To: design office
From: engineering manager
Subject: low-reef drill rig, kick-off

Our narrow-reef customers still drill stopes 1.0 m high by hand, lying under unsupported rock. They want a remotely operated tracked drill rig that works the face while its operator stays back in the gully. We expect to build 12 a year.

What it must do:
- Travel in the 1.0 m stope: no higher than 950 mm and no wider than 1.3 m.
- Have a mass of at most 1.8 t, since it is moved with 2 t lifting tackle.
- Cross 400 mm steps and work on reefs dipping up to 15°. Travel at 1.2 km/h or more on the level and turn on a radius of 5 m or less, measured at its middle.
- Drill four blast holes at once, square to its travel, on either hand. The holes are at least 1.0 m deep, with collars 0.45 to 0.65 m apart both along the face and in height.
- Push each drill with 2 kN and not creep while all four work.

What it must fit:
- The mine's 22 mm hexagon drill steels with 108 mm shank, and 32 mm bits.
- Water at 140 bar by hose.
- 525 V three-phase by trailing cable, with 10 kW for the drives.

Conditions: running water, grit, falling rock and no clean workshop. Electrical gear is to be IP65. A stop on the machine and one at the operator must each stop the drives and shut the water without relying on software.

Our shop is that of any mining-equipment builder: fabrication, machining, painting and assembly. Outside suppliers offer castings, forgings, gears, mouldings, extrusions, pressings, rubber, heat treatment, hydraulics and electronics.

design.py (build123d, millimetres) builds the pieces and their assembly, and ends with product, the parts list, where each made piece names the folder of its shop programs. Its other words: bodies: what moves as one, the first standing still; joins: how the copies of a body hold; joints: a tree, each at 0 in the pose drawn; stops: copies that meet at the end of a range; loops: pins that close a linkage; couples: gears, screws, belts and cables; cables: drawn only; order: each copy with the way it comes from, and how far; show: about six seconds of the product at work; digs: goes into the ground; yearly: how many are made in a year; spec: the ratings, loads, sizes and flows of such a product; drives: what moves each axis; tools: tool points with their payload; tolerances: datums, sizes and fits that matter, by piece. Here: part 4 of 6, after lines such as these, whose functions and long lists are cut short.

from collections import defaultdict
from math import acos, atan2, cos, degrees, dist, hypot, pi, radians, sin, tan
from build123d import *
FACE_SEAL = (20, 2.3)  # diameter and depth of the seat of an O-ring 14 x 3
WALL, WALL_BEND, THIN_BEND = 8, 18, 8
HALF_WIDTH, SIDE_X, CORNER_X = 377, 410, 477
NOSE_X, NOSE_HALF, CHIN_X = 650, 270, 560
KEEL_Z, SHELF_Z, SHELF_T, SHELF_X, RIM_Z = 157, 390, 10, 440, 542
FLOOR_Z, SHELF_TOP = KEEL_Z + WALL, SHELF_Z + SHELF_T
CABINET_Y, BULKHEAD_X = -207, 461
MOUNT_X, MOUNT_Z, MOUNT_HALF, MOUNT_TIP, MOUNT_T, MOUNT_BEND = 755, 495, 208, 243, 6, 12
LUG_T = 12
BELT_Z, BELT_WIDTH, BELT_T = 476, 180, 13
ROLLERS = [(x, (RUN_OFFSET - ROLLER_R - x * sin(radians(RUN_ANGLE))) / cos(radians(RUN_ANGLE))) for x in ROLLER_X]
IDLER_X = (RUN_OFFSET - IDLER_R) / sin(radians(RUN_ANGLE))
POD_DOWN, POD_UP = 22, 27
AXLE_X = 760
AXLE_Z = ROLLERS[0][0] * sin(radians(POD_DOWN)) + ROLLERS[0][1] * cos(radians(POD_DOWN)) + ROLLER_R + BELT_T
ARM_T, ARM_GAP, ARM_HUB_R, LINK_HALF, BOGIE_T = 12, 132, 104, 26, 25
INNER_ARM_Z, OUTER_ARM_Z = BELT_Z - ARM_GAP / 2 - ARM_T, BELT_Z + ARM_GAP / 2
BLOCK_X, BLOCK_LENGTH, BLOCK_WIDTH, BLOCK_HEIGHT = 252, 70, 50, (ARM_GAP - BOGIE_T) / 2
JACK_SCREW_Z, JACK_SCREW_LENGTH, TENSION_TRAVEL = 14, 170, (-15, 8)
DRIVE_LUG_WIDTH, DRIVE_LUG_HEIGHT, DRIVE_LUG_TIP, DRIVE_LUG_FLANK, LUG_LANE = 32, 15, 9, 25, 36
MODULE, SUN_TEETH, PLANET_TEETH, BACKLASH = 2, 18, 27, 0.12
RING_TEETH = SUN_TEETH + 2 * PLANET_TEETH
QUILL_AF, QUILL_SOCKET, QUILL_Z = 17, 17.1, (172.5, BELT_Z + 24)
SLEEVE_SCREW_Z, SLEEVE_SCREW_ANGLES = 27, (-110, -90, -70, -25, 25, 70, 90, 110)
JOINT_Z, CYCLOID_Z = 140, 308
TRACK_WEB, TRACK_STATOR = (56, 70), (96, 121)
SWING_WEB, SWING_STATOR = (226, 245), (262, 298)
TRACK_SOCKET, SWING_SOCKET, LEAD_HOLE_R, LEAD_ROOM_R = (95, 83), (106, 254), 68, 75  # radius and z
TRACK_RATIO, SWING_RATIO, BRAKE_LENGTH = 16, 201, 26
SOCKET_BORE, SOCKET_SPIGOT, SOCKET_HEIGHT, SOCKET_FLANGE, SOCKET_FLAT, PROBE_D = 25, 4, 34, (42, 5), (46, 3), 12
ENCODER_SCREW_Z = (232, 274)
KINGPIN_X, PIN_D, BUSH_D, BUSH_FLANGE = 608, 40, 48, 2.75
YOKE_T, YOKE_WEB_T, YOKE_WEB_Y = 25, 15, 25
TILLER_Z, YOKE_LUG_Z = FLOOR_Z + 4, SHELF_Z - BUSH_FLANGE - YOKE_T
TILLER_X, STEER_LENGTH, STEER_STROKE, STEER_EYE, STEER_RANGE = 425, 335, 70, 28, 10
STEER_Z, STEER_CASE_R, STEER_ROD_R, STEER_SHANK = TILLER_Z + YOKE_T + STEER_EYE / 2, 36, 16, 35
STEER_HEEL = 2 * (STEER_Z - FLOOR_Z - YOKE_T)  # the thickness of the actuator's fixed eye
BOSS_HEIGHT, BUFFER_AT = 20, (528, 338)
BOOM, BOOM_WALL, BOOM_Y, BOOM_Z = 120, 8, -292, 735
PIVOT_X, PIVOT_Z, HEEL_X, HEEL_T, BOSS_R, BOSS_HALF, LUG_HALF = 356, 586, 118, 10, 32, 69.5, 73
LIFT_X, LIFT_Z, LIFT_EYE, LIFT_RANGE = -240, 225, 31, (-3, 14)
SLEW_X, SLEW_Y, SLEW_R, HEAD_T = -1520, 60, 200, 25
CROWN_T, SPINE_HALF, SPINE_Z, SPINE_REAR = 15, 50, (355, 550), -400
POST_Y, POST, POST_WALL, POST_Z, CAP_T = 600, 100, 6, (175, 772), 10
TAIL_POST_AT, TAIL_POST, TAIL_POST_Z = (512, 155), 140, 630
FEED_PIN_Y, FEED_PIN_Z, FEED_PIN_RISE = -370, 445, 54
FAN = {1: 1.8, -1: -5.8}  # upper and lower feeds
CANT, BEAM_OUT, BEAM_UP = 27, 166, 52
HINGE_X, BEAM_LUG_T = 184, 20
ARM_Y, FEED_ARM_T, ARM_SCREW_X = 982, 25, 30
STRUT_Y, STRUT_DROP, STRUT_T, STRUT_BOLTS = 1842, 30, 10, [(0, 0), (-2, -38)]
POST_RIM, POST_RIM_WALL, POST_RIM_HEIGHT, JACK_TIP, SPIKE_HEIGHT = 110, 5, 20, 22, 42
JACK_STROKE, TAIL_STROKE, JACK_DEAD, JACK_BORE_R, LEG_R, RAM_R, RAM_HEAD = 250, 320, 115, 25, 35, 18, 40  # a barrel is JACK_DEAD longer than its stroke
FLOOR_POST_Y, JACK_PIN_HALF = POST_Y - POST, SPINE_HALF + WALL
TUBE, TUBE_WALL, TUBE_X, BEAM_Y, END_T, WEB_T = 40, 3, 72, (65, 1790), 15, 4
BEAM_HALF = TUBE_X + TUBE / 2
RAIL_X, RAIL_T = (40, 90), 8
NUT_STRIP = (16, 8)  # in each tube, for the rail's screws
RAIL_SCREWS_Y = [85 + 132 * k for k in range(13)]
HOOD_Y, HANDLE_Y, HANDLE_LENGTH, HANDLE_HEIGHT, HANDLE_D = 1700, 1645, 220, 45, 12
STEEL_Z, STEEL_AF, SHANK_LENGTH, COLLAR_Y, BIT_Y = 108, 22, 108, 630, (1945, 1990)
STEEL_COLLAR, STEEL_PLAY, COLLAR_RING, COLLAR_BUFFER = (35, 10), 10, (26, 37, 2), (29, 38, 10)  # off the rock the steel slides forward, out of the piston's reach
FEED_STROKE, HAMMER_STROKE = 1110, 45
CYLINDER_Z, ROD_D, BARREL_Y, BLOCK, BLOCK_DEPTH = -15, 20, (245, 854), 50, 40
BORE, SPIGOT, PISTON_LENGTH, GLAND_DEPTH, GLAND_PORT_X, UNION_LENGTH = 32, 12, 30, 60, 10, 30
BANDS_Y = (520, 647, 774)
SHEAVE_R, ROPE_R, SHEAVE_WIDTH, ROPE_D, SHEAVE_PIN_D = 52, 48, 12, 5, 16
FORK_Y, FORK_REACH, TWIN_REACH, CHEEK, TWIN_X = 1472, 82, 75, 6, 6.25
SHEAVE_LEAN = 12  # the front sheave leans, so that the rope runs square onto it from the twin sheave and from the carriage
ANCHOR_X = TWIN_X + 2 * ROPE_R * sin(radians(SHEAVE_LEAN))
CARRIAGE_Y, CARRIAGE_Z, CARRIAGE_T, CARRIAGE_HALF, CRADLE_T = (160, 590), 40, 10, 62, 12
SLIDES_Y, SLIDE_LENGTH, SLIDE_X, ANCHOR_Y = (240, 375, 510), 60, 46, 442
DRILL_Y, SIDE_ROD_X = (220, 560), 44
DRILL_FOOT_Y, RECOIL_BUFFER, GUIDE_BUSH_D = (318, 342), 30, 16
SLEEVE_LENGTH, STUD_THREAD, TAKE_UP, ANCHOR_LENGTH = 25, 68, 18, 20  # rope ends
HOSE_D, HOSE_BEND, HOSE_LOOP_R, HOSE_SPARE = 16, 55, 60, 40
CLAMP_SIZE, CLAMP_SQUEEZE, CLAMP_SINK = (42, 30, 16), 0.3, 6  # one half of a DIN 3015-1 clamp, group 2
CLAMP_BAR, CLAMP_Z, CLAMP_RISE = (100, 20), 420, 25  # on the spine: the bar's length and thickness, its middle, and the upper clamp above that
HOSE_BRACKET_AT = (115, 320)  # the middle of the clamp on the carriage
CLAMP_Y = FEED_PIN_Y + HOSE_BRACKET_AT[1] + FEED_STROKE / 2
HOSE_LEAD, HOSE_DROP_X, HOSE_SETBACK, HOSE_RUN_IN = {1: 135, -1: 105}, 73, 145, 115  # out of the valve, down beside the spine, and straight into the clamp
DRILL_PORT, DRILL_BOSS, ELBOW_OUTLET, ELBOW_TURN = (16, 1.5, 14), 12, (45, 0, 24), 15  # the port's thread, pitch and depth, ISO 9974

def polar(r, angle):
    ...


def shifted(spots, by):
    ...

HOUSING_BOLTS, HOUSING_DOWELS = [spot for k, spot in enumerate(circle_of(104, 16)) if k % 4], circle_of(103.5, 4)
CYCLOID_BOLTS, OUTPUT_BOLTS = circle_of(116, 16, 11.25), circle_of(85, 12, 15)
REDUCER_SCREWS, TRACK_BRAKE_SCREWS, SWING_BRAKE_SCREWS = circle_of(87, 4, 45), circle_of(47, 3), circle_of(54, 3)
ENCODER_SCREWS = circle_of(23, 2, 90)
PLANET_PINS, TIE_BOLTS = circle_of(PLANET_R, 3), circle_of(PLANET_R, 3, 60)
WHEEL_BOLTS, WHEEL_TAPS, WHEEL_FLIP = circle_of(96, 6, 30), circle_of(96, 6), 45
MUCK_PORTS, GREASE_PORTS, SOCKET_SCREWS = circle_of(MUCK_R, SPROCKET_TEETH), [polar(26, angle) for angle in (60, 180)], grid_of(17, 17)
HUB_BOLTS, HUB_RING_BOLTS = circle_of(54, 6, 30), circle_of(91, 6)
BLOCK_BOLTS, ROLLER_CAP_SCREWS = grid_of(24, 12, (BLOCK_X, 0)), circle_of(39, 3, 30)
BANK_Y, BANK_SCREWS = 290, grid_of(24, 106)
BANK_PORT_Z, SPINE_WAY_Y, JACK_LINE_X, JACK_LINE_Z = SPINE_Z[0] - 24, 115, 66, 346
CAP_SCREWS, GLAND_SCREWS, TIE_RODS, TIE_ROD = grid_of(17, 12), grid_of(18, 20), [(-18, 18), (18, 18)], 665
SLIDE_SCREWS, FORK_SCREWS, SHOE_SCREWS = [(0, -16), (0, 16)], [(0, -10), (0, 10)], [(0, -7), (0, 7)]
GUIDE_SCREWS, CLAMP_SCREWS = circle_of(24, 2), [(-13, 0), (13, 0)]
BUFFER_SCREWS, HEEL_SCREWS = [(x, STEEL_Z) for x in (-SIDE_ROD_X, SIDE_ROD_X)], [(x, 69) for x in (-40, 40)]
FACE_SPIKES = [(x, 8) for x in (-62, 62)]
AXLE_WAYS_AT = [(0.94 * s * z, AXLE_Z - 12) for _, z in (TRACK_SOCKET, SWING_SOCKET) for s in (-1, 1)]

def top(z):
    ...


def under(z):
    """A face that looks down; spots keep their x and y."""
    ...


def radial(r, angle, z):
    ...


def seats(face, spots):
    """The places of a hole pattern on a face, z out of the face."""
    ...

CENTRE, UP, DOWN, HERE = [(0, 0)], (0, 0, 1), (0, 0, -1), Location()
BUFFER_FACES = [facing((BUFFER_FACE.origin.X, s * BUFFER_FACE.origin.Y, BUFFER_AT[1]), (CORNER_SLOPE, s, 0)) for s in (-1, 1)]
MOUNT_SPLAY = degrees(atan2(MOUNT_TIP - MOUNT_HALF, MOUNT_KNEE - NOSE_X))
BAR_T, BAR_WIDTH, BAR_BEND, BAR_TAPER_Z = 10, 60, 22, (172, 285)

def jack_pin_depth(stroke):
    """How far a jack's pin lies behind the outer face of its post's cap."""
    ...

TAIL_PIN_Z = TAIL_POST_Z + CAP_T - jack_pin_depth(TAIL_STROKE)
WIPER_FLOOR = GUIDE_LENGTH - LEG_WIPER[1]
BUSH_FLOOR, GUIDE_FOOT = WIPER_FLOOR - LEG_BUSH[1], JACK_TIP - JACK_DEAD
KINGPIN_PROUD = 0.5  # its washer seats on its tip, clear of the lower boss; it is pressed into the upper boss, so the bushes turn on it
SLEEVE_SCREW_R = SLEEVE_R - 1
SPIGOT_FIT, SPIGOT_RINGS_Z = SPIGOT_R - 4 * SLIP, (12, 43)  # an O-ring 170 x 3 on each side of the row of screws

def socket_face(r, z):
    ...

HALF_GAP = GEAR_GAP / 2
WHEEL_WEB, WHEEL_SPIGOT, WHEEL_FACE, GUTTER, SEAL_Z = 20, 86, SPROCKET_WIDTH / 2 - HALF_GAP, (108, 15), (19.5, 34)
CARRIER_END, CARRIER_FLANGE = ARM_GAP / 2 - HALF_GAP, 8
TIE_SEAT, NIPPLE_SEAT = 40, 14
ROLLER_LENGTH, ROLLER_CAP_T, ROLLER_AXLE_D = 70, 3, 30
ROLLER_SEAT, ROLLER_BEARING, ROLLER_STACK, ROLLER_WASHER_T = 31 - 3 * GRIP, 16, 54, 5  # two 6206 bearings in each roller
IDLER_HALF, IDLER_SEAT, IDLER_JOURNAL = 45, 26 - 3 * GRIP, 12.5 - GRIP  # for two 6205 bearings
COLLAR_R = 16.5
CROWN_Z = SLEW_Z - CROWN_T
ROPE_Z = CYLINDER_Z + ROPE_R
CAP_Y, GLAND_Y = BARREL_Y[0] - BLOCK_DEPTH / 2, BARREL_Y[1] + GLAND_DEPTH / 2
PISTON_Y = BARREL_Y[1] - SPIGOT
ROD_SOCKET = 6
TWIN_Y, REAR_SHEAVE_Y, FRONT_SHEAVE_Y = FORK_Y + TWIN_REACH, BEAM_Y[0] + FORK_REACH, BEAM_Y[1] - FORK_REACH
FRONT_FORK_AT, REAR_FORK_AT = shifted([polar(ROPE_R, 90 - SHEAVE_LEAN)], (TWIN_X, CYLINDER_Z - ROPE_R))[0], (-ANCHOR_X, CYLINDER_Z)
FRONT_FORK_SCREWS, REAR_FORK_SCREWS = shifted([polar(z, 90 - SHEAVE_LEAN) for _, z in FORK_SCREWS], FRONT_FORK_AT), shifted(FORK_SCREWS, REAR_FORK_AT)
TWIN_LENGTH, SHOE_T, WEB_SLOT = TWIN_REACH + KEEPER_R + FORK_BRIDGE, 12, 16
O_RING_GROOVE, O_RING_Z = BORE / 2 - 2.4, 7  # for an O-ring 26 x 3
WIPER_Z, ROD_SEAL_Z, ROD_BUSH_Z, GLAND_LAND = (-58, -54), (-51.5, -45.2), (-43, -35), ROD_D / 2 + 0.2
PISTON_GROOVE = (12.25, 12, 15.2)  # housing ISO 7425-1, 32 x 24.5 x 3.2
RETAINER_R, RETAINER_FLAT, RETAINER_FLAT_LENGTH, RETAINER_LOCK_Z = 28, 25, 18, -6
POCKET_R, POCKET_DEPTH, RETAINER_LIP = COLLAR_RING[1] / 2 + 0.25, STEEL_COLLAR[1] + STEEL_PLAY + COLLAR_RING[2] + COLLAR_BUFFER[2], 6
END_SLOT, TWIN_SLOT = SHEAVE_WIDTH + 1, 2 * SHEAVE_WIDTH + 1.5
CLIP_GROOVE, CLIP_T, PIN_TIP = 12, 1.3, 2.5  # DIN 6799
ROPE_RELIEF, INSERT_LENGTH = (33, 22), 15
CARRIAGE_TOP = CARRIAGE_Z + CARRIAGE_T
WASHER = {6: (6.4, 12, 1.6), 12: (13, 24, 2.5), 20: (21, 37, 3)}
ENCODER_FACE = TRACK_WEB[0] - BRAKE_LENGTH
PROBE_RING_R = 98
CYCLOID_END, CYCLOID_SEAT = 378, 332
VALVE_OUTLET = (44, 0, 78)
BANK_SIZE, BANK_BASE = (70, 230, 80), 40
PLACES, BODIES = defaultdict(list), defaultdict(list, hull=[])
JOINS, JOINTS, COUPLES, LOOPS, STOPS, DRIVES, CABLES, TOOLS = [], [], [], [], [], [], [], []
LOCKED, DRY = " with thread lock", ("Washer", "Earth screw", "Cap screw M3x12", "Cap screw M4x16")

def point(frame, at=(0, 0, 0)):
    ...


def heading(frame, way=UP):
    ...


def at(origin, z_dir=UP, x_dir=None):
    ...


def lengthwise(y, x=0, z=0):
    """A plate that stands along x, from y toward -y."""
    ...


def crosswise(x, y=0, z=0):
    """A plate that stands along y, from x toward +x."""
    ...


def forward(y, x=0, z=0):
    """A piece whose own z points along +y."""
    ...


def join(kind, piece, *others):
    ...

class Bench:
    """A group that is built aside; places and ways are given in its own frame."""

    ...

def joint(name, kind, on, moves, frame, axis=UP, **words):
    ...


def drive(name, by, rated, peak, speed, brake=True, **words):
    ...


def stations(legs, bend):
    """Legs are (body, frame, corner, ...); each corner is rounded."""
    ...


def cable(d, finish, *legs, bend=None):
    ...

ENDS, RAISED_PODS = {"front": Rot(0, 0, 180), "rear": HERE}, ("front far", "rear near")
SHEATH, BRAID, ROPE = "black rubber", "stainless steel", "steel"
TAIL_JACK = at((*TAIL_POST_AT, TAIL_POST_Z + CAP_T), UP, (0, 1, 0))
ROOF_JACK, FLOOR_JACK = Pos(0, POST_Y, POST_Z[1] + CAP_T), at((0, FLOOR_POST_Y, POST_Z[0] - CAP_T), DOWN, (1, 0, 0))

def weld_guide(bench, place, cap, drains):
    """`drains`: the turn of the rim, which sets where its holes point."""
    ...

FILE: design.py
def weld_hull():
    hull = Bench("hull weldment", "hull")
    floor = hull.put("Floor", Pos(0, 0, KEEL_Z))
    far = hull.weld("Far wall", lengthwise(HALF_WIDTH), UP, floor)
    hull.weld("Wall doubler", lengthwise(HALF_WIDTH - WALL), UP, far, floor)
    near = hull.weld("Near wall", lengthwise(WALL - HALF_WIDTH), UP, floor)
    pad = hull.weld("Lift pad", Pos(0, 0, FLOOR_Z), UP, floor, near)
    for y in (BOOM_Y - LIFT_EYE / 2 - 0.5, BOOM_Y + LIFT_EYE / 2 + 0.5 + LUG_T):
        hull.weld("Lift foot", lengthwise(y, LIFT_X, LIFT_Z), UP, pad)
    hull.weld("Equipment tray", crosswise(0), UP, floor)
    corners = {name: hull.weld("Steering pad", end * Pos(0, 0, FLOOR_Z), UP, floor, wall) for (name, end), wall in zip(ENDS.items(), (far, near))}
    cabinet = hull.weld("Cabinet wall", lengthwise(CABINET_Y), UP, floor, pad)
    hull.weld("Cabinet deck", Pos(0, 0, RIM_Z - WALL), UP, near, cabinet)
    for y, wall in ((BOOM_Y - LUG_HALF, near), (CABINET_Y, cabinet)):
        hull.weld("Boom lug", lengthwise(y), UP, wall)
    for name, end in ENDS.items():
        outward = heading(end, (1, 0, 0))
        lower = hull.weld("Lower end wall", end * Pos(0, 0, FLOOR_Z), UP, floor, near, far, corners[name])
        for y in (JACK_PIN_HALF, LUG_T - JACK_PIN_HALF) if name == "rear" else ():
            hull.weld("Jack foot", Pos(*TAIL_POST_AT) * lengthwise(y, 0, TAIL_PIN_Z), UP, floor, lower)
        shelf = hull.weld("Shelf", end * Pos(0, 0, SHELF_Z), outward, lower)
        hull.weld("Kingpin boss", end * Pos(KINGPIN_X, 0, SHELF_TOP), UP, shelf)
        hull.weld("Kingpin boss", end * Pos(KINGPIN_X, 0, KEEL_Z - BOSS_HEIGHT), DOWN, floor)
        upper = hull.weld("Upper end wall", end * Pos(0, 0, SHELF_TOP), UP, shelf, near, far)
        mount = hull.weld("Axle mount" if name == "front" else "Rear axle mount", end * lengthwise(0), outward, upper, shelf)
        for s in (-1, 1):
            hull.weld("Mount end", end * Pos(NOSE_X, s * MOUNT_TIP) * Rot(0, 0, -s * MOUNT_SPLAY) * lengthwise(MOUNT_T * (s < 0)), heading(end, (0, s, 0)), mount, shelf)
        if name == "front":
            web = hull.weld("Bulkhead", end * crosswise(BULKHEAD_X), UP, shelf, upper)
            join("weld", cabinet, shelf, web)
        else:
            hull.weld("Tether plate", Pos(0, 0, SHELF_Z), outward, shelf)
            post = hull.weld("Tail post", Pos(*TAIL_POST_AT, SHELF_TOP), UP, shelf)
            weld_guide(hull, TAIL_JACK, hull.weld("Tail cap", Pos(*TAIL_POST_AT, TAIL_POST_Z), UP, post), -90)
            web = hull.weld("Tail web", crosswise(BULKHEAD_X), UP, shelf, upper)
        e, inner = outward[0], HALF_WIDTH - WALL
        horn = hull.weld("Corner horn", at((e * BULKHEAD_X, inner - WALL * (e > 0), 0), (0, e, 0), (-e, 0, 0)), UP, upper)
        hull.weld("Corner horn", at((e * BULKHEAD_X + WALL * (e < 0), inner - WALL, 0), (-1, 0, 0), (0, -1, 0)), UP, horn, web)
        hull.weld(name.capitalize() + " guard", at((outward[0] * (SIDE_X + BAR_WIDTH / 2), -HALF_WIDTH - BAR_T, 0), (-1, 0, 0), (0, -1, 0)), (0, -1, 0), upper)
    return hull


def build_drive(name, axle, frame):
    """One half of an axle: track motor and reducer, then the hollow swing drive."""
    pod, sun, track_rotor, swing_rotor = f"{name} pod", f"{name} sun", f"{name} track rotor", f"{name} swing rotor"
    half = Bench(f"{name} drive", axle, frame)
    housing = half.put("Motor housing")
    inner, outer = half.bearing("6005", Pos(0, 0, TRACK_WEB[1] - 12), track_rotor, axle)
    shaft = half.put("Track shaft", body=track_rotor)
    rotor, stator = half.put("Track rotor", body=track_rotor), half.put("Track stator")
    join("press", inner, shaft)
    join("glue", outer, housing)  # a sliding fit with retaining compound
    join("glue", rotor, shaft)
    join("glue", stator, housing)
    half.unit([("Track brake", axle), ("Track brake disc", track_rotor)], way=DOWN)
    half.screws("Cap screw M6x35", under(ENCODER_FACE), TRACK_BRAKE_SCREWS)
    magnet = half.unit([("Track encoder", axle), ("Track encoder magnet", track_rotor)], way=DOWN)[1]
    join("glue", magnet, shaft)
    half.screws("Cap screw M3x10", under(ENCODER_FACE - 4), ENCODER_SCREWS)
    _, fast, slow = half.unit([("Planetary reducer case", axle), ("Planetary reducer input", track_rotor), ("Planetary reducer output", sun)])
    half.screws("Cap screw M6x20", top(JOINT_Z + 10), REDUCER_SCREWS)

    swing = Bench(f"{name} swing motor", axle, frame)
    casing = swing.put("Swing housing")
    inner, outer = swing.bearing("6010", Pos(0, 0, SWING_WEB[1] - 16), swing_rotor, axle)
    hollow = swing.put("Swing shaft", body=swing_rotor)
    scale_ring = swing.put("Swing encoder ring", body=swing_rotor)
    head = Bench(f"{name} swing encoder", axle, frame)
    head.put("Swing encoder")
    head.put("Probe O ring", radial(PROBE_RING_R, 0, SWING_SOCKET[1]).location, (-1, 0, 0), 60)
    swing.take(head, (1, 0, 0), 120)
    swing.screws("Cap screw M6x30", Plane((126, 0, 0), (0, 0, 1), (1, 0, 0)), [(z, 0) for z in ENCODER_SCREW_Z])
    magnets, windings = swing.put("Swing rotor", body=swing_rotor), swing.put("Swing stator")
    join("press", inner, hollow)
    join("glue", outer, casing)
    join("glue", hollow, scale_ring, magnets)
    join("glue", windings, casing)
    swing.unit([("Swing brake", axle), ("Swing brake disc", swing_rotor)], way=DOWN)
    swing.screws("Cap screw M6x35", under(SWING_WEB[0] - BRAKE_LENGTH), SWING_BRAKE_SCREWS)
    half.take(swing, UP)  # the flanges of the housings, the reducer and the inner arm go together with flange sealant
    half.screws("Housing screw M8x25", under(JOINT_Z - 12), HOUSING_BOLTS)
    for spot in HOUSING_DOWELS:  # they take the swing torque; their holes are reamed through both housings once these are bolted up
        join("press", housing, half.put("Housing dowel", Pos(*spot, JOINT_Z - 12), DOWN, 30))
    _, crank, flange = half.unit([("Cycloidal reducer case", axle), ("Cycloidal reducer input", swing_rotor), ("Cycloidal reducer output", pod)])
    half.screws("Cap screw M8x40", top(CYCLOID_SEAT), CYCLOID_BOLTS)
    for r, z in (TRACK_SOCKET, SWING_SOCKET):
        half.put("Motor socket", socket_face(r, z).location, travel=40)
        half.screws("Socket screw M4x12", socket_face(r, z).offset(SOCKET_FLANGE[1]), SOCKET_SCREWS)
    for z in SPIGOT_RINGS_Z[::-1]:
        join("press", housing, half.put("Spigot O ring", Pos(0, 0, z), DOWN, 60))  # stretched onto the floor of its groove
    half.put("Quill", Pos(0, 0, QUILL_Z[0]), body=sun)

    turn = POD_UP if name in RAISED_PODS else POD_DOWN
    joint(f"{name} swing", "hinge", axle, pod, frame * Pos(0, 0, CYCLOID_END), range=[-90 - turn, 90 - turn])
    joint(swing_rotor, "hinge", axle, swing_rotor, frame * Pos(0, 0, SWING_WEB[1] - 8))
    joint(track_rotor, "hinge", axle, track_rotor, frame * Pos(0, 0, TRACK_WEB[1] - 6))
    build_pod(name, half, Rot(0, 0, turn))
    COUPLES.append({"follows": swing_rotor, "drive": f"{name} swing", "ratio": -SWING_RATIO, "between": [crank, flange], "unit": True})
    COUPLES.append({"follows": track_rotor, "drive": sun, "ratio": TRACK_RATIO, "between": [fast, slow], "unit": True})
    drive(f"{name} swing", [windings, magnets], 2200, 4000, 30)
    drive(f"{name} track", [stator, rotor], 400, 1000, 170, **{"with": f"{name} swing"})
    for (r, z), winding, web, brake in ((TRACK_SOCKET, TRACK_STATOR[0], TRACK_WEB[0], 55), (SWING_SOCKET, SWING_STATOR[0], SWING_WEB[0], 62)):
        pins = SOCKET_SPIGOT + SOCKET_FLAT[1] - r
        for y in (-4.8, 0, 4.8):  # three phases of 6 mm2 in PTFE; their loop lies against the wall, and lets the socket be drawn out for crimping
            loop = [(*polar(69 + y, angle), z + 1.5) for angle in range(140, 49, -30)]
            cable(4.5, SHEATH, (axle, frame, (pins, y, z + 1.5), (-69 - y, y, z + 1.5), *loop, (*polar(68 + y, 22), winding)), bend=14)
        cable(3, SHEATH, (axle, frame, (pins, 2, z - 3), (-LEAD_HOLE_R, 2, z - 3), (-LEAD_HOLE_R, 2, web - 14), (4 - brake, 2, web - 14)))
        round_to_probe = [(*polar(66, angle), z - 4) for angle in range(-160, 0, 30)] + [(66, -PROBE_D / 2, z)]
        to_encoder = [(-LEAD_HOLE_R, -2, 16), (-18, -2, 16)] if z == TRACK_SOCKET[1] else round_to_probe
        cable(3, SHEATH, (axle, frame, (pins, -2, z - 3), (-LEAD_HOLE_R, -2, z - 3), *to_encoder))
    return half


ROLLER_PLACES = [(roller, Pos(x, side * y)) for roller, (x, y) in zip(("Flat roller", "Dished roller"), ROLLERS) for side in (-1, 1)]
BOTH_SIDES = (HERE, Rot(180, 0, 0))

def weld_pod(name, frame):
    """Inner arm, blocks and bogie plate are one weldment; it takes the roller axles and the two jack screws that tension the belt."""
    bogie = Bench(f"{name} bogie", f"{name} pod", frame)
    blocks = [flip * Pos(BLOCK_X, 0, -ARM_GAP / 2) for flip in BOTH_SIDES]
    plate = bogie.put("Bogie plate", Pos(0, 0, -BOGIE_T / 2))
    bogie.weld("Outer block", blocks[1], UP, plate)
    bogie.weld("Inner arm", Pos(0, 0, INNER_ARM_Z - BELT_Z), DOWN, bogie.weld("Inner block", blocks[0], DOWN, plate))
    for _, centre in ROLLER_PLACES:
        join("press", plate, bogie.put("Roller axle", centre))
    for k, block in enumerate(blocks):
        screw = Bench(f"{name} jack screw {k + 1}", bogie.body, frame * block)
        screw.put("Hex bolt M10x170", at((IDLER_X - COLLAR_R - JACK_SCREW_LENGTH - BLOCK_X, 0, JACK_SCREW_Z), (-1, 0, 0)))
        screw.put("Nut M10", at((-BLOCK_LENGTH / 2, 0, JACK_SCREW_Z), (-1, 0, 0)), (1, 0, 0), JACK_SCREW_LENGTH)
        bogie.take(screw, (-1, 0, 0), JACK_SCREW_LENGTH)
    return bogie


def fit_roller(half, pod, body, piece, place):
    """A roller on its two bearings, slid onto one end of a fixed axle."""
    half.put("Roller collar", place * Pos(0, 0, BOGIE_T / 2), travel=90, body=pod)
    place = place * Pos(0, 0, LUG_LANE / 2)
    roller = Bench(body, body, half.frame * place)
    rim = roller.put(piece)
    join("press", rim, roller.bearing("6206", HERE, pod, body, DOWN)[1])
    roller.put("Roller spacer", Pos(0, 0, ROLLER_BEARING), body=pod)
    join("press", rim, roller.bearing("6206", Pos(0, 0, ROLLER_STACK - ROLLER_BEARING), pod, body)[1])
    half.take(roller, heading(place), 90)
    half.put("Roller washer", place * Pos(0, 0, ROLLER_STACK), travel=30, body=pod)
    half.screws("Button screw M12x30", top(ROLLER_STACK + ROLLER_WASHER_T), body=pod, place=place)
    if piece == "Flat roller":
        half.put("Roller cap", place * Pos(0, 0, ROLLER_LENGTH - ROLLER_CAP_T), travel=30, body=body)
        half.screws("Countersunk screw M4x12", top(ROLLER_LENGTH), ROLLER_CAP_SCREWS, body, place)
    joint(body, "hinge", pod, body, roller.frame * Pos(0, 0, ROLLER_STACK / 2))
    return body, rim


def build_pod(name, half, turn):
    """The pod is stacked on the swing reducer's flange, from the inside outward."""
    pod, wheel, sun, idler = f"{name} pod", f"{name} sprocket", f"{name} sun", f"{name} idler"
    frame, middle = half.frame * turn, turn * Pos(0, 0, BELT_Z)
    inward, outward = middle * Pos(0, 0, -HALF_GAP) * Rot(180, 0, 0), middle * Pos(0, 0, HALF_GAP)
    PLACES["Cycloidal reducer output"][-1] = frame

    def wheel_half(place, side):
        group = Bench(f"{name} {side} wheel half", wheel, half.frame * place)
        body = group.put("Wheel half")
        inner, outer = group.bearing("61824", Pos(0, 0, 3), pod, wheel)
        case, sleeve = group.unit([("Lip seal", wheel), ("Seal sleeve", pod)], Pos(0, 0, SEAL_Z[0]))
        join("press", body, outer, case)
        half.take(group, UP)
        return inner, sleeve

    half.take(weld_pod(name, half.frame * middle), UP)
    carrier = half.put("Inner carrier", inward, UP, body=pod)
    half.screws("Hex bolt M12x40", top(INNER_ARM_Z + ARM_T + CARRIER_FLANGE), OUTPUT_BOLTS, pod, turn)
    inner, sleeve = wheel_half(middle * Pos(0, 0, -HALF_GAP) * Rot(0, 0, WHEEL_FLIP) * Rot(180, 0, 0) * Rot(0, 0, -WHEEL_FLIP), "inner")
    join("glue", carrier, inner)  # it slides on; a soft retaining compound keeps it from fretting
    join("press", carrier, sleeve)
    race, _ = half.bearing("6805", inward, sun, pod, UP)
    pinion = half.put("Sun gear", middle, body=sun)
    PLACES["Quill"][-1], PLACES["Planetary reducer output"][-1] = frame * Pos(0, 0, QUILL_Z[0]), frame
    join("press", race, pinion)
    planets = []
    for k, spot in enumerate(PLANET_PINS):
        place, body = middle * Pos(*spot) * Rot(0, 0, 120 * k), f"{name} planet {k + 1}"
        join("press", carrier, half.put("Planet pin", place * Pos(0, 0, -25), body=pod))
        group = Bench(body, body, half.frame * place)
        planets.append(group.put("Planet gear"))
        join("press", planets[-1], group.put("Needle bearing", Pos(0, 0, -10)))
        half.take(group, UP)
        joint(body, "hinge", pod, body, group.frame)
    for spot in TIE_BOLTS:
        half.put("Carrier spacer", middle * Pos(*spot, -HALF_GAP), body=pod)
    ring = half.put("Ring gear", middle, body=wheel)
    inner, sleeve = wheel_half(outward, "outer")  # with flange sealant on both faces of the ring gear, and a fill of grease
    half.screws("Cap screw M10x65", top(WHEEL_WEB), WHEEL_BOLTS, wheel, outward)
    race, _ = half.bearing("6805", outward, sun, pod)
    carrier = half.put("Outer carrier", outward, body=pod)
    join("press", race, pinion)
    join("glue", carrier, inner)
    join("press", carrier, sleeve)
    half.screws("Cap screw M10x80", top(TIE_SEAT), TIE_BOLTS, pod, outward)
    for piece, spot in zip(("Grease nipple", "Grease relief valve"), GREASE_PORTS):
        half.put(piece, outward * Pos(*spot, CARRIER_END + ARM_T - NIPPLE_SEAT), travel=30, body=pod)
    joint(f"{name} track", "hinge", pod, wheel, half.frame * middle)
    joint(sun, "hinge", pod, sun, half.frame * middle)
    for k, planet in enumerate(planets):
        COUPLES.append({"follows": f"{name} planet {k + 1}", "drive": f"{name} track", "ratio": RING_TEETH / PLANET_TEETH, "between": [planet, ring]})
    COUPLES.append({"follows": sun, "drive": f"{name} planet 1", "ratio": -PLANET_TEETH / SUN_TEETH, "between": [pinion, planets[0]]})

    nose = Bench(f"{name} nose", pod, half.frame * middle * Pos(IDLER_X, 0))
    rim = nose.put("Idler", body=idler)
    nose.put("Idler axle")
    for flip in BOTH_SIDES:
        join("press", rim, nose.bearing("6205", flip * Pos(0, 0, IDLER_HALF - 15), pod, idler)[1])
        nose.put("Idler collar", flip * Pos(0, 0, IDLER_HALF))
    half.take(nose, heading(middle, (1, 0, 0)), 150)
    joint(idler, "hinge", pod, idler, nose.frame)
    belt = half.copy("Track belt", middle, pod)  # it runs round with the sprocket, but is drawn standing
    half.steps.append({"put": [belt], "in_place": "wound"})  # endless, and laid over the wheels while the idler is slack and the rollers are off
    rims = [fit_roller(half, pod, f"{name} roller {2 * k + n + 1}", piece, middle * centre * flip) for k, (piece, centre) in enumerate(ROLLER_PLACES) for n, flip in enumerate(BOTH_SIDES)]
    half.put("Outer arm", turn * Pos(0, 0, OUTER_ARM_Z), body=pod)
    face = OUTER_ARM_Z + ARM_T
    half.screws("Button screw M12x30", top(face), BLOCK_BOLTS, pod, turn)
    for seat in (top(face), under(INNER_ARM_Z)):
        half.screws("Washer M12", seat, [(IDLER_X, 0)], pod, turn, 20)
        half.screws("Button screw M12x30", seat.offset(WASHER[12][2]), [(IDLER_X, 0)], pod, turn)
    half.put("Face O ring", Pos(0, 0, face - FACE_SEAL[1] / 2), travel=20, body=pod)
    half.put("Hub cap", turn * Pos(0, 0, face), body=pod)
    half.screws("Cap screw M10x25", top(face + 10), HUB_BOLTS, pod, turn)
    half.screws("Cap screw M8x20", top(face + 9), HUB_RING_BOLTS, pod, turn)
    for body, follower in [(idler, rim), *rims]:
        COUPLES.append({"follows": body, "drive": f"{name} track", "between": [follower, ring], "belt": belt})


def keep_pin(bench, place, body=None, way=None):
    """A washer and a screw in a pin's tip."""
    bench.put("Pin washer", place * Rot(180, 0, 0), way, 22, body)
    bench.screws("Cap screw M10x20", under(-4), body=body, place=place, way=way)


def pin_up(bench, piece, place, body=None, way=None, washer_way=None):
    name = bench.put(piece, place, way, body=body)
    keep_pin(bench, place, body, washer_way)
    return name


def fit_axle(rig, name, end):
    axle, centre = f"{name} axle", Pos(AXLE_X, 0, AXLE_Z)
    yoke = Bench(axle, axle, end)
    sleeve = yoke.put("Axle sleeve", centre * Rot(90, 0, 0))
    webs = [yoke.weld("Yoke web", lengthwise(y), (-1, 0, 0), sleeve) for y in (-YOKE_WEB_Y, YOKE_WEB_Y + YOKE_WEB_T)]
    lug = yoke.weld("Yoke lug", Pos(KINGPIN_X, 0, YOKE_LUG_Z), UP, *webs)
    tiller = yoke.weld("Tiller", Pos(KINGPIN_X, 0, TILLER_Z), DOWN, *webs)
    join("press", lug, yoke.put("Flanged bush", Pos(KINGPIN_X, 0, YOKE_LUG_Z + 1)))
    join("press", tiller, yoke.put("Flanged bush", at((KINGPIN_X, 0, TILLER_Z + YOKE_T - 1), DOWN)))
    post_tip, pin_tip = [at((TILLER_X, y, STEER_Z + eye / 2 + 0.5), DOWN) for y, eye in ((-STEER_LENGTH, STEER_HEEL), (0, STEER_EYE))]
    join("press", tiller, yoke.put("Tiller pin", pin_tip))
    join("press", f"Steering pad-{list(ENDS).index(name) + 1}", rig.put("Steering post", end * post_tip, travel=80))
    for roll in (90, -90):
        place = centre * Rot(roll, 0, 0)
        side = "near" if heading(end * place)[1] < 0 else "far"
        yoke.take(build_drive(f"{name} {side}", axle, end * place), heading(place))
        for angle in SLEEVE_SCREW_ANGLES:  # the compound seals their threads too
            yoke.screws("Countersunk screw M12x25", radial(SLEEVE_SCREW_R, angle, SLEEVE_SCREW_Z), place=place)
    for y, z in AXLE_WAYS_AT:
        join("glue", f"Lower end wall-{list(ENDS).index(name) + 1}", rig.put("Axle grommet", end * at((CHIN_X, y, z), (1, 0, 0), UP), travel=40))
    for face in BUFFER_FACES:
        rig.put("Steering buffer", end * face.location, travel=60)
        rig.screws("Cap screw M8x20", face.offset(12), place=end)
    rig.take(yoke, heading(end, (1, 0, 0)))
    kingpin = pin_up(rig, "Kingpin", end * Pos(KINGPIN_X, 0, KEEL_Z - BOSS_HEIGHT - KINGPIN_PROUD))
    join("press", f"Kingpin boss-{2 * list(ENDS).index(name) + 1}", kingpin)

    case, rod = f"{name} steering case", f"{name} steering rod"
    place = end * at((TILLER_X, -STEER_LENGTH, STEER_Z), (0, 1, 0), (-1, 0, 0))
    by = rig.unit([("Steering actuator", case), ("Steering actuator rod", rod)], place, [heading(end, move) for move in ((0, 0, 38), (25, 0, 0), (0, 0, 22), (0, 160, 0), (-145, 0, 0), (0, 0, 400))])
    for tip, body, aside in ((post_tip, "hull", 200), (pin_tip, axle, 200 - STEER_LENGTH)):
        keep_pin(rig, end * tip, body, [heading(end, move) for move in ((0, 0, 110), (25, 0, 0), (0, aside, 0), (-90, 0, 0), (0, 0, 400))])
    joint(f"{name} steering", "hinge", "hull", axle, end * Pos(KINGPIN_X, 0, AXLE_Z), range=[-STEER_RANGE, STEER_RANGE])
    joint(case, "hinge", "hull", case, place, (0, 1, 0))
    joint(rod, "slide", case, rod, place * Pos(0, 0, 210), range=[-STEER_STROKE / 2, STEER_STROKE / 2])
    LOOPS.append({"between": [rod, axle], "at": point(place, (0, 0, STEER_LENGTH)), "axis": UP})
    drive(f"{name} steering", by, 2800, 2900, 5)  # its "brake" is the self-locking screw


JACK_PEAK = {"Jack": 22000, "Tail jack": 12500}  # at the relief valves' 115 and 65 bar


def fit_jack(bench, name, on, place, pin_ways=(), out=0, piece="Jack", stroke=JACK_STROKE):
    """A water cylinder goes head first through its guide and is pinned behind it; `out`: how far its barrel stands out."""
    bush = bench.put("Jack bush", place * Pos(0, 0, GUIDE_FOOT + BUSH_FLOOR), body=on)
    wiper = bench.put("Jack wiper", place * Pos(0, 0, GUIDE_FOOT + WIPER_FLOOR), body=on)
    join("press", f"Guide tube-{len(PLACES['Jack bush'])}", bush, wiper)
    by = [bench.copy(f"{piece} ram", place, on), bench.copy(f"{piece} barrel", place * Pos(0, 0, out), name)]
    bench.step(by, heading(place), stroke + 2 * JACK_DEAD)
    pin_up(bench, "Jack pin", place * crosswise(-JACK_PIN_HALF - 0.5, 0, -jack_pin_depth(stroke)), on, *pin_ways)
    joint(name, "slide", on, name, bench.frame * place, range=[-out, stroke - out])
    drive(name, by, 10000, JACK_PEAK[piece], 50)  # its "brake" is the load-holding valve
    return place * Pos(0, 0, JACK_TIP + out)


SLEW = Pos(SLEW_X, SLEW_Y, 0)
FEEDS = {"near upper": (-1, 1), "near lower": (-1, -1), "far upper": (1, 1), "far lower": (1, -1)}


def hinge_of(level):
    return Pos(0, FEED_PIN_Y, FEED_PIN_Z + level * FEED_PIN_RISE) * Rot(FAN[level], 0, 0)


def beam_of(side, level):
    out, up = polar(1, CANT)
    return hinge_of(level) * at((side * BEAM_OUT, 0, level * BEAM_UP), (side * out, 0, level * up), (level * up, 0, -side * out))


def upright(side, level, x, thickness, y=0, z=0):
    """A lug that stands along y, from x outward, the right way up for its feed."""
    return at((side * (x + thickness / 2) - level * thickness / 2, y, level * z), (level, 0, 0), (0, 1, 0))


def spine_clamp(side, level):
    """The middle of a drill hose's fixed clamp, on the frame."""
    return at((side * (SPINE_HALF + WALL + CLAMP_BAR[1] + CLAMP_SIZE[2]), CLAMP_Y, CLAMP_Z + level * CLAMP_RISE), (side, 0, 0), UP)


def carriage_clamp(side, level):
    """The middle of its travelling clamp, on the edge of the feed that looks toward the feed above or below."""
    x, y = HOSE_BRACKET_AT
    return at((side * level * x, y, CARRIAGE_Z - CLAMP_SIZE[2]), DOWN, (side * level, 0, 0))


def drill_elbow(side, level):
    x, z = polar(1, -ELBOW_TURN)
    return at((0, DRILL_Y[0] - DRILL_BOSS, STEEL_Z), (0, -1, 0), (side * level * x, 0, z))


def clamp_hose(bench, place, body=None):
    for flip in (Rot(180, 0, 0), HERE):
        bench.put("Hose clamp", place * flip, heading(place), body=body)
    bench.screws("Cap screw M6x35", top(CLAMP_SIZE[2] - CLAMP_SINK), CLAMP_SCREWS, body, place)


def lay_drill_hose(name, valve):
    """Clamped on the spine at the middle of the stroke, and on the carriage. Between these it lies in a U, in the gap between
    the upper and the lower beam, whose bight rolls forward at half the carriage's speed and stops short of the handles."""
    side, level = FEEDS[name]
    beam, elbow, mouth = beam_of(side, level), drill_elbow(side, level), Vector(0, CLAMP_SIZE[1] / 2, 0)
    fixed, moving = spine_clamp(side, level).position + mouth, carriage_clamp(side, level).position + mouth

    x, y, z = point(valve, (HOSE_LEAD[level], 0, VALVE_OUTLET[2]))
    supply = [point(valve, VALVE_OUTLET), (x, y, z)]
    if level > 0:
        x, y = side * HOSE_DROP_X, y - HOSE_SETBACK
        supply.append((x, y, z))
    supply += [(x, y, fixed.Z), (fixed.X, CLAMP_Y - HOSE_RUN_IN, fixed.Z), fixed]

    # The bight is drawn where it lies with the drill drawn back
    abreast = (beam * Pos(0, FEED_STROKE / 2) * Pos(moving)).position
    start, depth, across = fixed + (0, HOSE_SPARE / 2, 0), Vector(0, HOSE_LOOP_R, 0), (abreast - fixed).normalized() * 2 * HOSE_LOOP_R
    bight = [start, start + depth, start + depth + across, start + across]

    reach, _, height = ELBOW_OUTLET
    corner = point(elbow, (reach + HOSE_BEND / 2.5, 0, height))
    tail = [moving, (moving.X, corner[1], moving.Z), corner, point(elbow, ELBOW_OUTLET)]  # its bend takes the drill's recoil
    CABLES.append({"d": HOSE_D, "finish": BRAID, "through": stations([("frame", SLEW, *supply)], HOSE_BEND) + stations([("frame", SLEW, *bight)], HOSE_LOOP_R)
                   + stations([(f"{name} carriage", SLEW * beam, *tail)], HOSE_BEND)})


def build_feed(name, side, level):
    frame = SLEW * beam_of(side, level)
    carriage, rod, steel = f"{name} carriage", f"{name} feed rod", f"{name} steel"
    to_hinge = beam_of(side, level).inverse() * hinge_of(level)
    feed = Bench(f"{name} feed", "frame", frame)
    web = feed.put("Beam web", Pos(0, 0, -TUBE - WEB_T))
    tubes = [feed.weld("Beam tube", forward(BEAM_Y[0], s * TUBE_X, -TUBE / 2), UP, web) for s in (-1, 1)]
    for s, tube in zip((-1, 1), tubes):
        feed.weld("Nut strip", Pos(s * TUBE_X, 0, -TUBE_WALL - NUT_STRIP[1]), (0, -1, 0), tube, travel=BEAM_Y[1])
    back = feed.weld("End plate", lengthwise(BEAM_Y[0]), (0, -1, 0), *tubes)
    nose = feed.weld("Nose plate", lengthwise(BEAM_Y[1] + END_T), (0, 1, 0), *tubes)
    feed.weld("Nose hood", lengthwise(BEAM_Y[1]), UP, nose)
    feed.weld("Beam lug", to_hinge * upright(side, level, HINGE_X, BEAM_LUG_T), (0, -1, 0), back)
    feed.weld("Strut lug", to_hinge * upright(side, level, HINGE_X, LUG_T, STRUT_Y, -STRUT_DROP), (0, 1, 0), nose)
    for s, tube in zip((-1, 1), tubes):
        feed.weld("Handle", Pos(s * BEAM_HALF, HANDLE_Y, -TUBE / 2) * Rot(0, 0, 90 - 90 * s), (s, 0, 0), tube)

    for y, s in zip(BEAM_Y, (-1, 1)):
        place = at((s * TWIN_X, y, ROPE_Z), (0, -s, 0), (1, 0, 0))
        stud = Bench(f"{name} rope stud {s + 2}", "frame", frame * place)
        stud.put("Rope stud", Pos(0, 0, TAKE_UP))
        stud.put("Nut M8", way=DOWN, travel=40)
        feed.take(stud, heading(place), 120)
        feed.put("Nut M8", place * Pos(0, 0, -END_T) * Rot(180, 0, 0), travel=40)

    def reeve(bench, place, way, offsets, on, pin_name, slot, label):
        """Sheaves on bushes, and the pin through their fork."""
        for k, offset in enumerate(offsets):
            body = f"{name} {label} sheave {k + 1}"
            group = Bench(body, body, frame * place * Pos(0, 0, offset))
            join("press", group.put("Sheave"), group.put("Sheave bush", Pos(0, 0, -SHEAVE_WIDTH / 2)))
            bench.take(group, heading(place, way), 120)
            joint(body, "hinge", on, body, group.frame)
        cheek = slot / 2 + CHEEK
        spindle = bench.put(pin_name, place * Pos(0, 0, cheek), travel=50, body=on)
        join("snap", spindle, bench.put("E clip", place * Pos(0, 0, -cheek - 0.325 - CLIP_T), heading(place, (-1, 0, 0)), 25, on))

    for y, s, label, (x, z), lean, spots in zip(BEAM_Y, (-1, 1), ("rear", "front"), (REAR_FORK_AT, FRONT_FORK_AT), (0, SHEAVE_LEAN), (REAR_FORK_SCREWS, FRONT_FORK_SCREWS)):
        place = Pos(x, y, z) * Rot(0, lean, 0) * at((0, 0, 0), (1, 0, 0), (0, -s, 0))
        group = Bench(f"{name} {label} fork", "frame", frame)
        group.put("End fork", place)
        reeve(group, place * Pos(FORK_REACH, 0), (1, 0, 0), [0], "frame", "Sheave pin", END_SLOT, label)
        feed.take(group, DOWN, 150)
        feed.screws("Cap screw M8x40", Plane((0, y + s * END_T, 0), (-s, 0, 0), (0, s, 0)), [(-s * x, z) for x, z in spots])

    cylinder = Bench(f"{name} cylinder", "frame", frame)
    front, rear = lengthwise(BARREL_Y[1], 0, CYLINDER_Z), at((0, BARREL_Y[0], CYLINDER_Z), (0, 1, 0), (-1, 0, 0))
    gland = cylinder.put("Cylinder gland", front)
    cylinder.put("O ring", front * Pos(0, 0, O_RING_Z))
    join("press", gland, cylinder.put("Rod bush", front * Pos(0, 0, ROD_BUSH_Z[0])))
    for piece, (z, _) in (("Rod seal", ROD_SEAL_Z), ("Rod wiper", WIPER_Z)):  # each is folded to go into its groove
        cylinder.put(piece, front * Pos(0, 0, z), (0, 1, 0), 30)
    ram = cylinder.put("Piston rod", forward(PISTON_Y - ROD_SOCKET, 0, CYLINDER_Z), travel=100, body=rod)
    head = lengthwise(PISTON_Y, 0, CYLINDER_Z)
    piston = cylinder.put("Piston", head, body=rod)
    join("glue", piston, ram)  # the compound seals the way past the screw
    cylinder.screws("Cap screw M10x30", top(19), body=rod, place=head)
    cylinder.put("Piston seal", head * Pos(0, 0, PISTON_GROOVE[1]), body=rod)
    barrel = cylinder.put("Barrel", rear, (0, -1, 0), 700)
    for y in BANDS_Y[::-1]:
        join("clamp", cylinder.put("Barrel band", lengthwise(y, 0, CYLINDER_Z), travel=600), barrel)
    closure = Bench(f"{name} cylinder cap", "frame", frame)
    cap = closure.put("Cylinder cap", rear)
    closure.put("O ring", rear * Pos(0, 0, O_RING_Z))
    cylinder.take(closure, (0, -1, 0))
    for spot in TIE_RODS:
        cylinder.put("Tie rod", front * Pos(*spot, TIE_ROD - 10), travel=TIE_ROD + 10)
        cylinder.put("Nut M6", front * Pos(*spot, BARREL_Y[1] - BARREL_Y[0] + BLOCK_DEPTH), travel=20)
    place = at((0, FORK_Y, CYLINDER_Z), (1, 0, 0), (0, 1, 0))
    stud = cylinder.put("Rod stud", forward(FORK_Y + 18, 0, CYLINDER_Z), travel=40, body=rod)
    join("glue", stud, ram, cylinder.put("Twin fork", place, (0, 1, 0), body=rod))  # thread lock
    reeve(cylinder, place * Pos(TWIN_REACH, 0), (0, 1, 0), [-TWIN_X, TWIN_X], rod, "Twin sheave pin", TWIN_SLOT, "twin")
    cylinder.put("Fork shoe", lengthwise(FORK_Y + TWIN_LENGTH + SHOE_T), (0, 1, 0), 40, rod)
    shoe = forward(FORK_Y + TWIN_LENGTH + SHOE_T, 0, CYLINDER_Z)
    cylinder.screws("Washer M6", top(0), SHOE_SCREWS, rod, shoe, 20)
    cylinder.screws("Cap screw M6x25", top(WASHER[6][2]), SHOE_SCREWS, rod, shoe)
    feed.take(cylinder, UP)
    feed.screws("Cap screw M8x16", under(-TUBE - WEB_T), shifted(CAP_SCREWS, (0, CAP_Y)) + shifted(GLAND_SCREWS, (0, GLAND_Y)))
    ports = [(0, CAP_Y), (GLAND_PORT_X, GLAND_Y)]
    for seat in seats(under(-TUBE), ports):
        feed.put("Port union", seat, travel=40)

    for s in (-1, 1):
        rail = Bench(f"{name} rail {s + 2}", "frame", frame)
        turn = Rot(0, 0, 90 - 90 * s)
        middle = RAIL_SCREWS_Y[len(RAIL_SCREWS_Y) // 2]
        rail.put("Rail", Pos(0, middle) * turn * Pos(0, -middle))
        for y in SLIDES_Y:
            rail.put("Slide block", Pos(0, y) * turn, (-s, 0, 0), 60, carriage)
            for spot in shifted(SLIDE_SCREWS, (s * SLIDE_X, y)):
                rail.put("Threaded insert", Pos(*spot, CARRIAGE_Z - INSERT_LENGTH), travel=30, body=carriage)
        feed.take(rail, UP)
        feed.screws("Rail screw M8x20", top(RAIL_T), [(s * TUBE_X, y) for y in RAIL_SCREWS_Y])
    sled = Bench(carriage, carriage, frame)
    plate = sled.put("Carriage plate", Pos(0, 0, CARRIAGE_Z))
    cradles = [(sled.weld(piece, lengthwise(y), UP, plate), y, spots) for piece, y, spots in (("Rear cradle", DRILL_FOOT_Y[0] - RECOIL_BUFFER, HEEL_SCREWS), ("Front cradle", CARRIAGE_Y[1], BUFFER_SCREWS))]
    for s in (-1, 1):
        sled.weld("Rope anchor", lengthwise(ANCHOR_Y + ANCHOR_LENGTH / 2, s * ANCHOR_X), DOWN, plate)
    sled.weld("Hose bracket", carriage_clamp(side, level) * Pos(0, 0, -CLAMP_SIZE[2] - CARRIAGE_T), (side * level, 0, 0), plate)
    for cradle, y, spots in cradles:
        join("press", cradle, *[sled.put("Guide bush", lengthwise(y, x, z), travel=30) for x, z in spots])
    for s in (-1, 1):
        sled.put("Rope terminal", at((s * ANCHOR_X, ANCHOR_Y + s * ANCHOR_LENGTH / 2, ROPE_Z), (0, s, 0), (1, 0, 0)), travel=20)
    clamp_hose(sled, carriage_clamp(side, level))
    feed.take(sled, UP)
    feed.screws("Cap screw M8x25", top(CARRIAGE_TOP), [spot for y in SLIDES_Y for s in (-1, 1) for spot in shifted(SLIDE_SCREWS, (s * SLIDE_X, y))], carriage)

    string, bore_line = Bench(f"{name} drill", steel, frame), forward(0, 0, STEEL_Z)
    body, hammer, chuck = string.unit([("Rock drill", carriage), ("Rock drill piston", f"{name} hammer"), ("Rock drill chuck", steel)], bore_line)
    rod_steel = string.put("Drill steel", bore_line, travel=200)
    catcher, cushion = Bench(f"{name} retainer", steel, frame * bore_line * Pos(0, 0, COLLAR_Y)), POCKET_DEPTH - COLLAR_BUFFER[2]
    join("press", catcher.put("Steel retainer"), catcher.put("Collar buffer", Pos(0, 0, cushion), DOWN, 70))
    catcher.put("Collar ring", Pos(0, 0, cushion - COLLAR_RING[2]), DOWN, 70)
    string.take(catcher, (0, 1, 0), 1400)
    string.put("Retainer screw" + LOCKED, bore_line * radial(RETAINER_R, -90, COLLAR_Y + RETAINER_LOCK_Z).location, travel=20)
    feed.take(string, UP)
    # The drill floats between its buffers on four shoulder screws, which slide in the cradles' bushes and leave it 10 of recoil
    for x, z in BUFFER_SCREWS:
        feed.put("Rebound buffer", forward(DRILL_Y[1], x, z), UP, body=carriage)
        feed.put("Front guide screw" + LOCKED, forward(DRILL_Y[1], x, z), travel=60, body=carriage)
    for x, z in HEEL_SCREWS:
        feed.put("Recoil buffer", lengthwise(DRILL_FOOT_Y[0], x, z), (x / abs(x), 0, 0), 60, carriage)
        feed.put("Rear guide screw" + LOCKED, lengthwise(DRILL_FOOT_Y[0], x, z), travel=70, body=carriage)
    feed.put("Drill elbow", drill_elbow(side, level), travel=40, body=carriage)
    guide = forward(BEAM_Y[1] + END_T, 0, STEEL_Z)
    feed.put("Steel guide", guide)
    feed.screws("Cap screw M5x20", top(10), GUIDE_SCREWS, place=guide)
    bit = feed.put("Drill bit", bore_line, body=steel)
    join("press", bit, rod_steel)  # knocked onto an 11 degree taper, which is drawn parallel
    x, z = FACE_SPIKES[side * level < 0]
    feed.put("Spike", forward(BEAM_Y[1] + END_T, x, z), travel=40)

    joint(f"{name} feed", "slide", "frame", carriage, frame * Pos(0, ANCHOR_Y, RAIL_T), (0, 1, 0), range=[0, FEED_STROKE])
    joint(rod, "slide", "frame", rod, frame * Pos(0, PISTON_Y, CYLINDER_Z), (0, 1, 0), range=[-FEED_STROKE / 2, 0])
    joint(f"{name} rotation", "hinge", carriage, steel, frame * bore_line * Pos(0, 0, DRILL_Y[1] - 20))
    joint(f"{name} hammer", "slide", carriage, f"{name} hammer", frame * bore_line * Pos(0, 0, DRILL_Y[0] + 180), range=[-HAMMER_STROKE, 0])
    drive(f"{name} hammer", [body, hammer], 3000, 5000, 9000, False)
    COUPLES.append({"follows": rod, "drive": f"{name} feed", "ratio": -0.5, "cable": True})  # it is the rod that leads, and pulls the carriage by the ropes
    STOPS.append({"joint": rod, "at": 0, "between": [piston, gland]})
    STOPS.append({"joint": rod, "at": -FEED_STROKE / 2, "between": [piston, cap]})
    drive(f"{name} feed", [barrel, ram], 2000, 3000, 150, False)
    drive(f"{name} rotation", [body, chuck], 40, 80, 1320, False)
    TOOLS.append({"on": bit, "at": point(frame, (0, BIT_Y[1], STEEL_Z)), "payload_kg": 0})  # it carries nothing; the feed's thrust goes into the set jacks

    high, low = ROPE_Z, CYLINDER_Z - ROPE_R
    for s, end, fixed, (x, z) in ((1, BEAM_Y[1], FRONT_SHEAVE_Y, FRONT_FORK_AT), (-1, BEAM_Y[0], REAR_SHEAVE_Y, REAR_FORK_AT)):
        below = 2 * x - s * ANCHOR_X
        cable(ROPE_D, ROPE, (carriage, frame, (s * ANCHOR_X, ANCHOR_Y + s * (ANCHOR_LENGTH / 2 + SLEEVE_LENGTH), high)),
              ("frame", frame, (s * ANCHOR_X, fixed + s * ROPE_R, 2 * z - low), (below, fixed + s * ROPE_R, low), (below, fixed - s * 25, low)),
              (rod, frame, (s * TWIN_X, TWIN_Y + s * 25, low), (s * TWIN_X, TWIN_Y - s * ROPE_R, low), (s * TWIN_X, TWIN_Y - s * ROPE_R, high)),
              ("frame", frame, (s * TWIN_X, end - s * (TAKE_UP + SLEEVE_LENGTH), high)), bend=ROPE_R)
    for port, s in zip(ports, (-1, 1)):
        y, mouth = BANK_Y + 84 * s + 14 * level, -TUBE - UNION_LENGTH
        cable(8, BRAID, ("frame", frame, (*port, mouth), (*port, mouth - 26)), ("frame", SLEW, (side * 76, y, BANK_PORT_Z), (side * BANK_SIZE[0] / 2, y, BANK_PORT_Z)), bend=25)
    return feed

def weld_frame():
    frame = Bench("frame weldment", "frame", SLEW)
    floor = frame.put("Spine floor", Pos(0, 0, SPINE_Z[0]))
    post = frame.weld("Post", Pos(0, POST_Y, POST_Z[0]), (0, 1, 0), floor)
    sides = [frame.weld("Spine side", crosswise(x), (x / abs(x), 0, 0), floor, post) for x in (-SPINE_HALF - WALL, SPINE_HALF)]
    rear = frame.weld("Rear plate", lengthwise(SPINE_REAR, 0, FEED_PIN_Z), (0, -1, 0), *sides)
    for side in (-1, 1):
        frame.weld("Hinge lug", upright(side, 1, HINGE_X - LUG_T, LUG_T, FEED_PIN_Y, FEED_PIN_Z), (0, 1, 0), rear)
    for side, plate in zip((-1, 1), sides):
        frame.weld("Clamp bar", spine_clamp(side, 0) * Pos(0, 0, -CLAMP_SIZE[2] - CLAMP_BAR[1]), None, plate)
    frame.weld("Crown plate", Pos(0, 0, CROWN_Z), UP, *sides)
    frame.weld("Valve deck", Pos(0, 0, SPINE_Z[1]), UP, *sides)
    short = frame.weld("Floor post", Pos(0, FLOOR_POST_Y, POST_Z[0]), DOWN, post, floor)
    weld_guide(frame, ROOF_JACK, frame.weld("Post cap", Pos(0, POST_Y, POST_Z[1]), UP, post), 180)
    weld_guide(frame, FLOOR_JACK, frame.weld("Foot cap", Pos(0, FLOOR_POST_Y, POST_Z[0] - CAP_T), DOWN, short, post), 90)
    for side, level in FEEDS.values():
        frame.weld("Feed arm", hinge_of(level) * at((0, ARM_Y + side * level * FEED_ARM_T / 2, 0), (0, -side * level, 0), (side, 0, 0)), (side, 0, 0), post)
    return frame
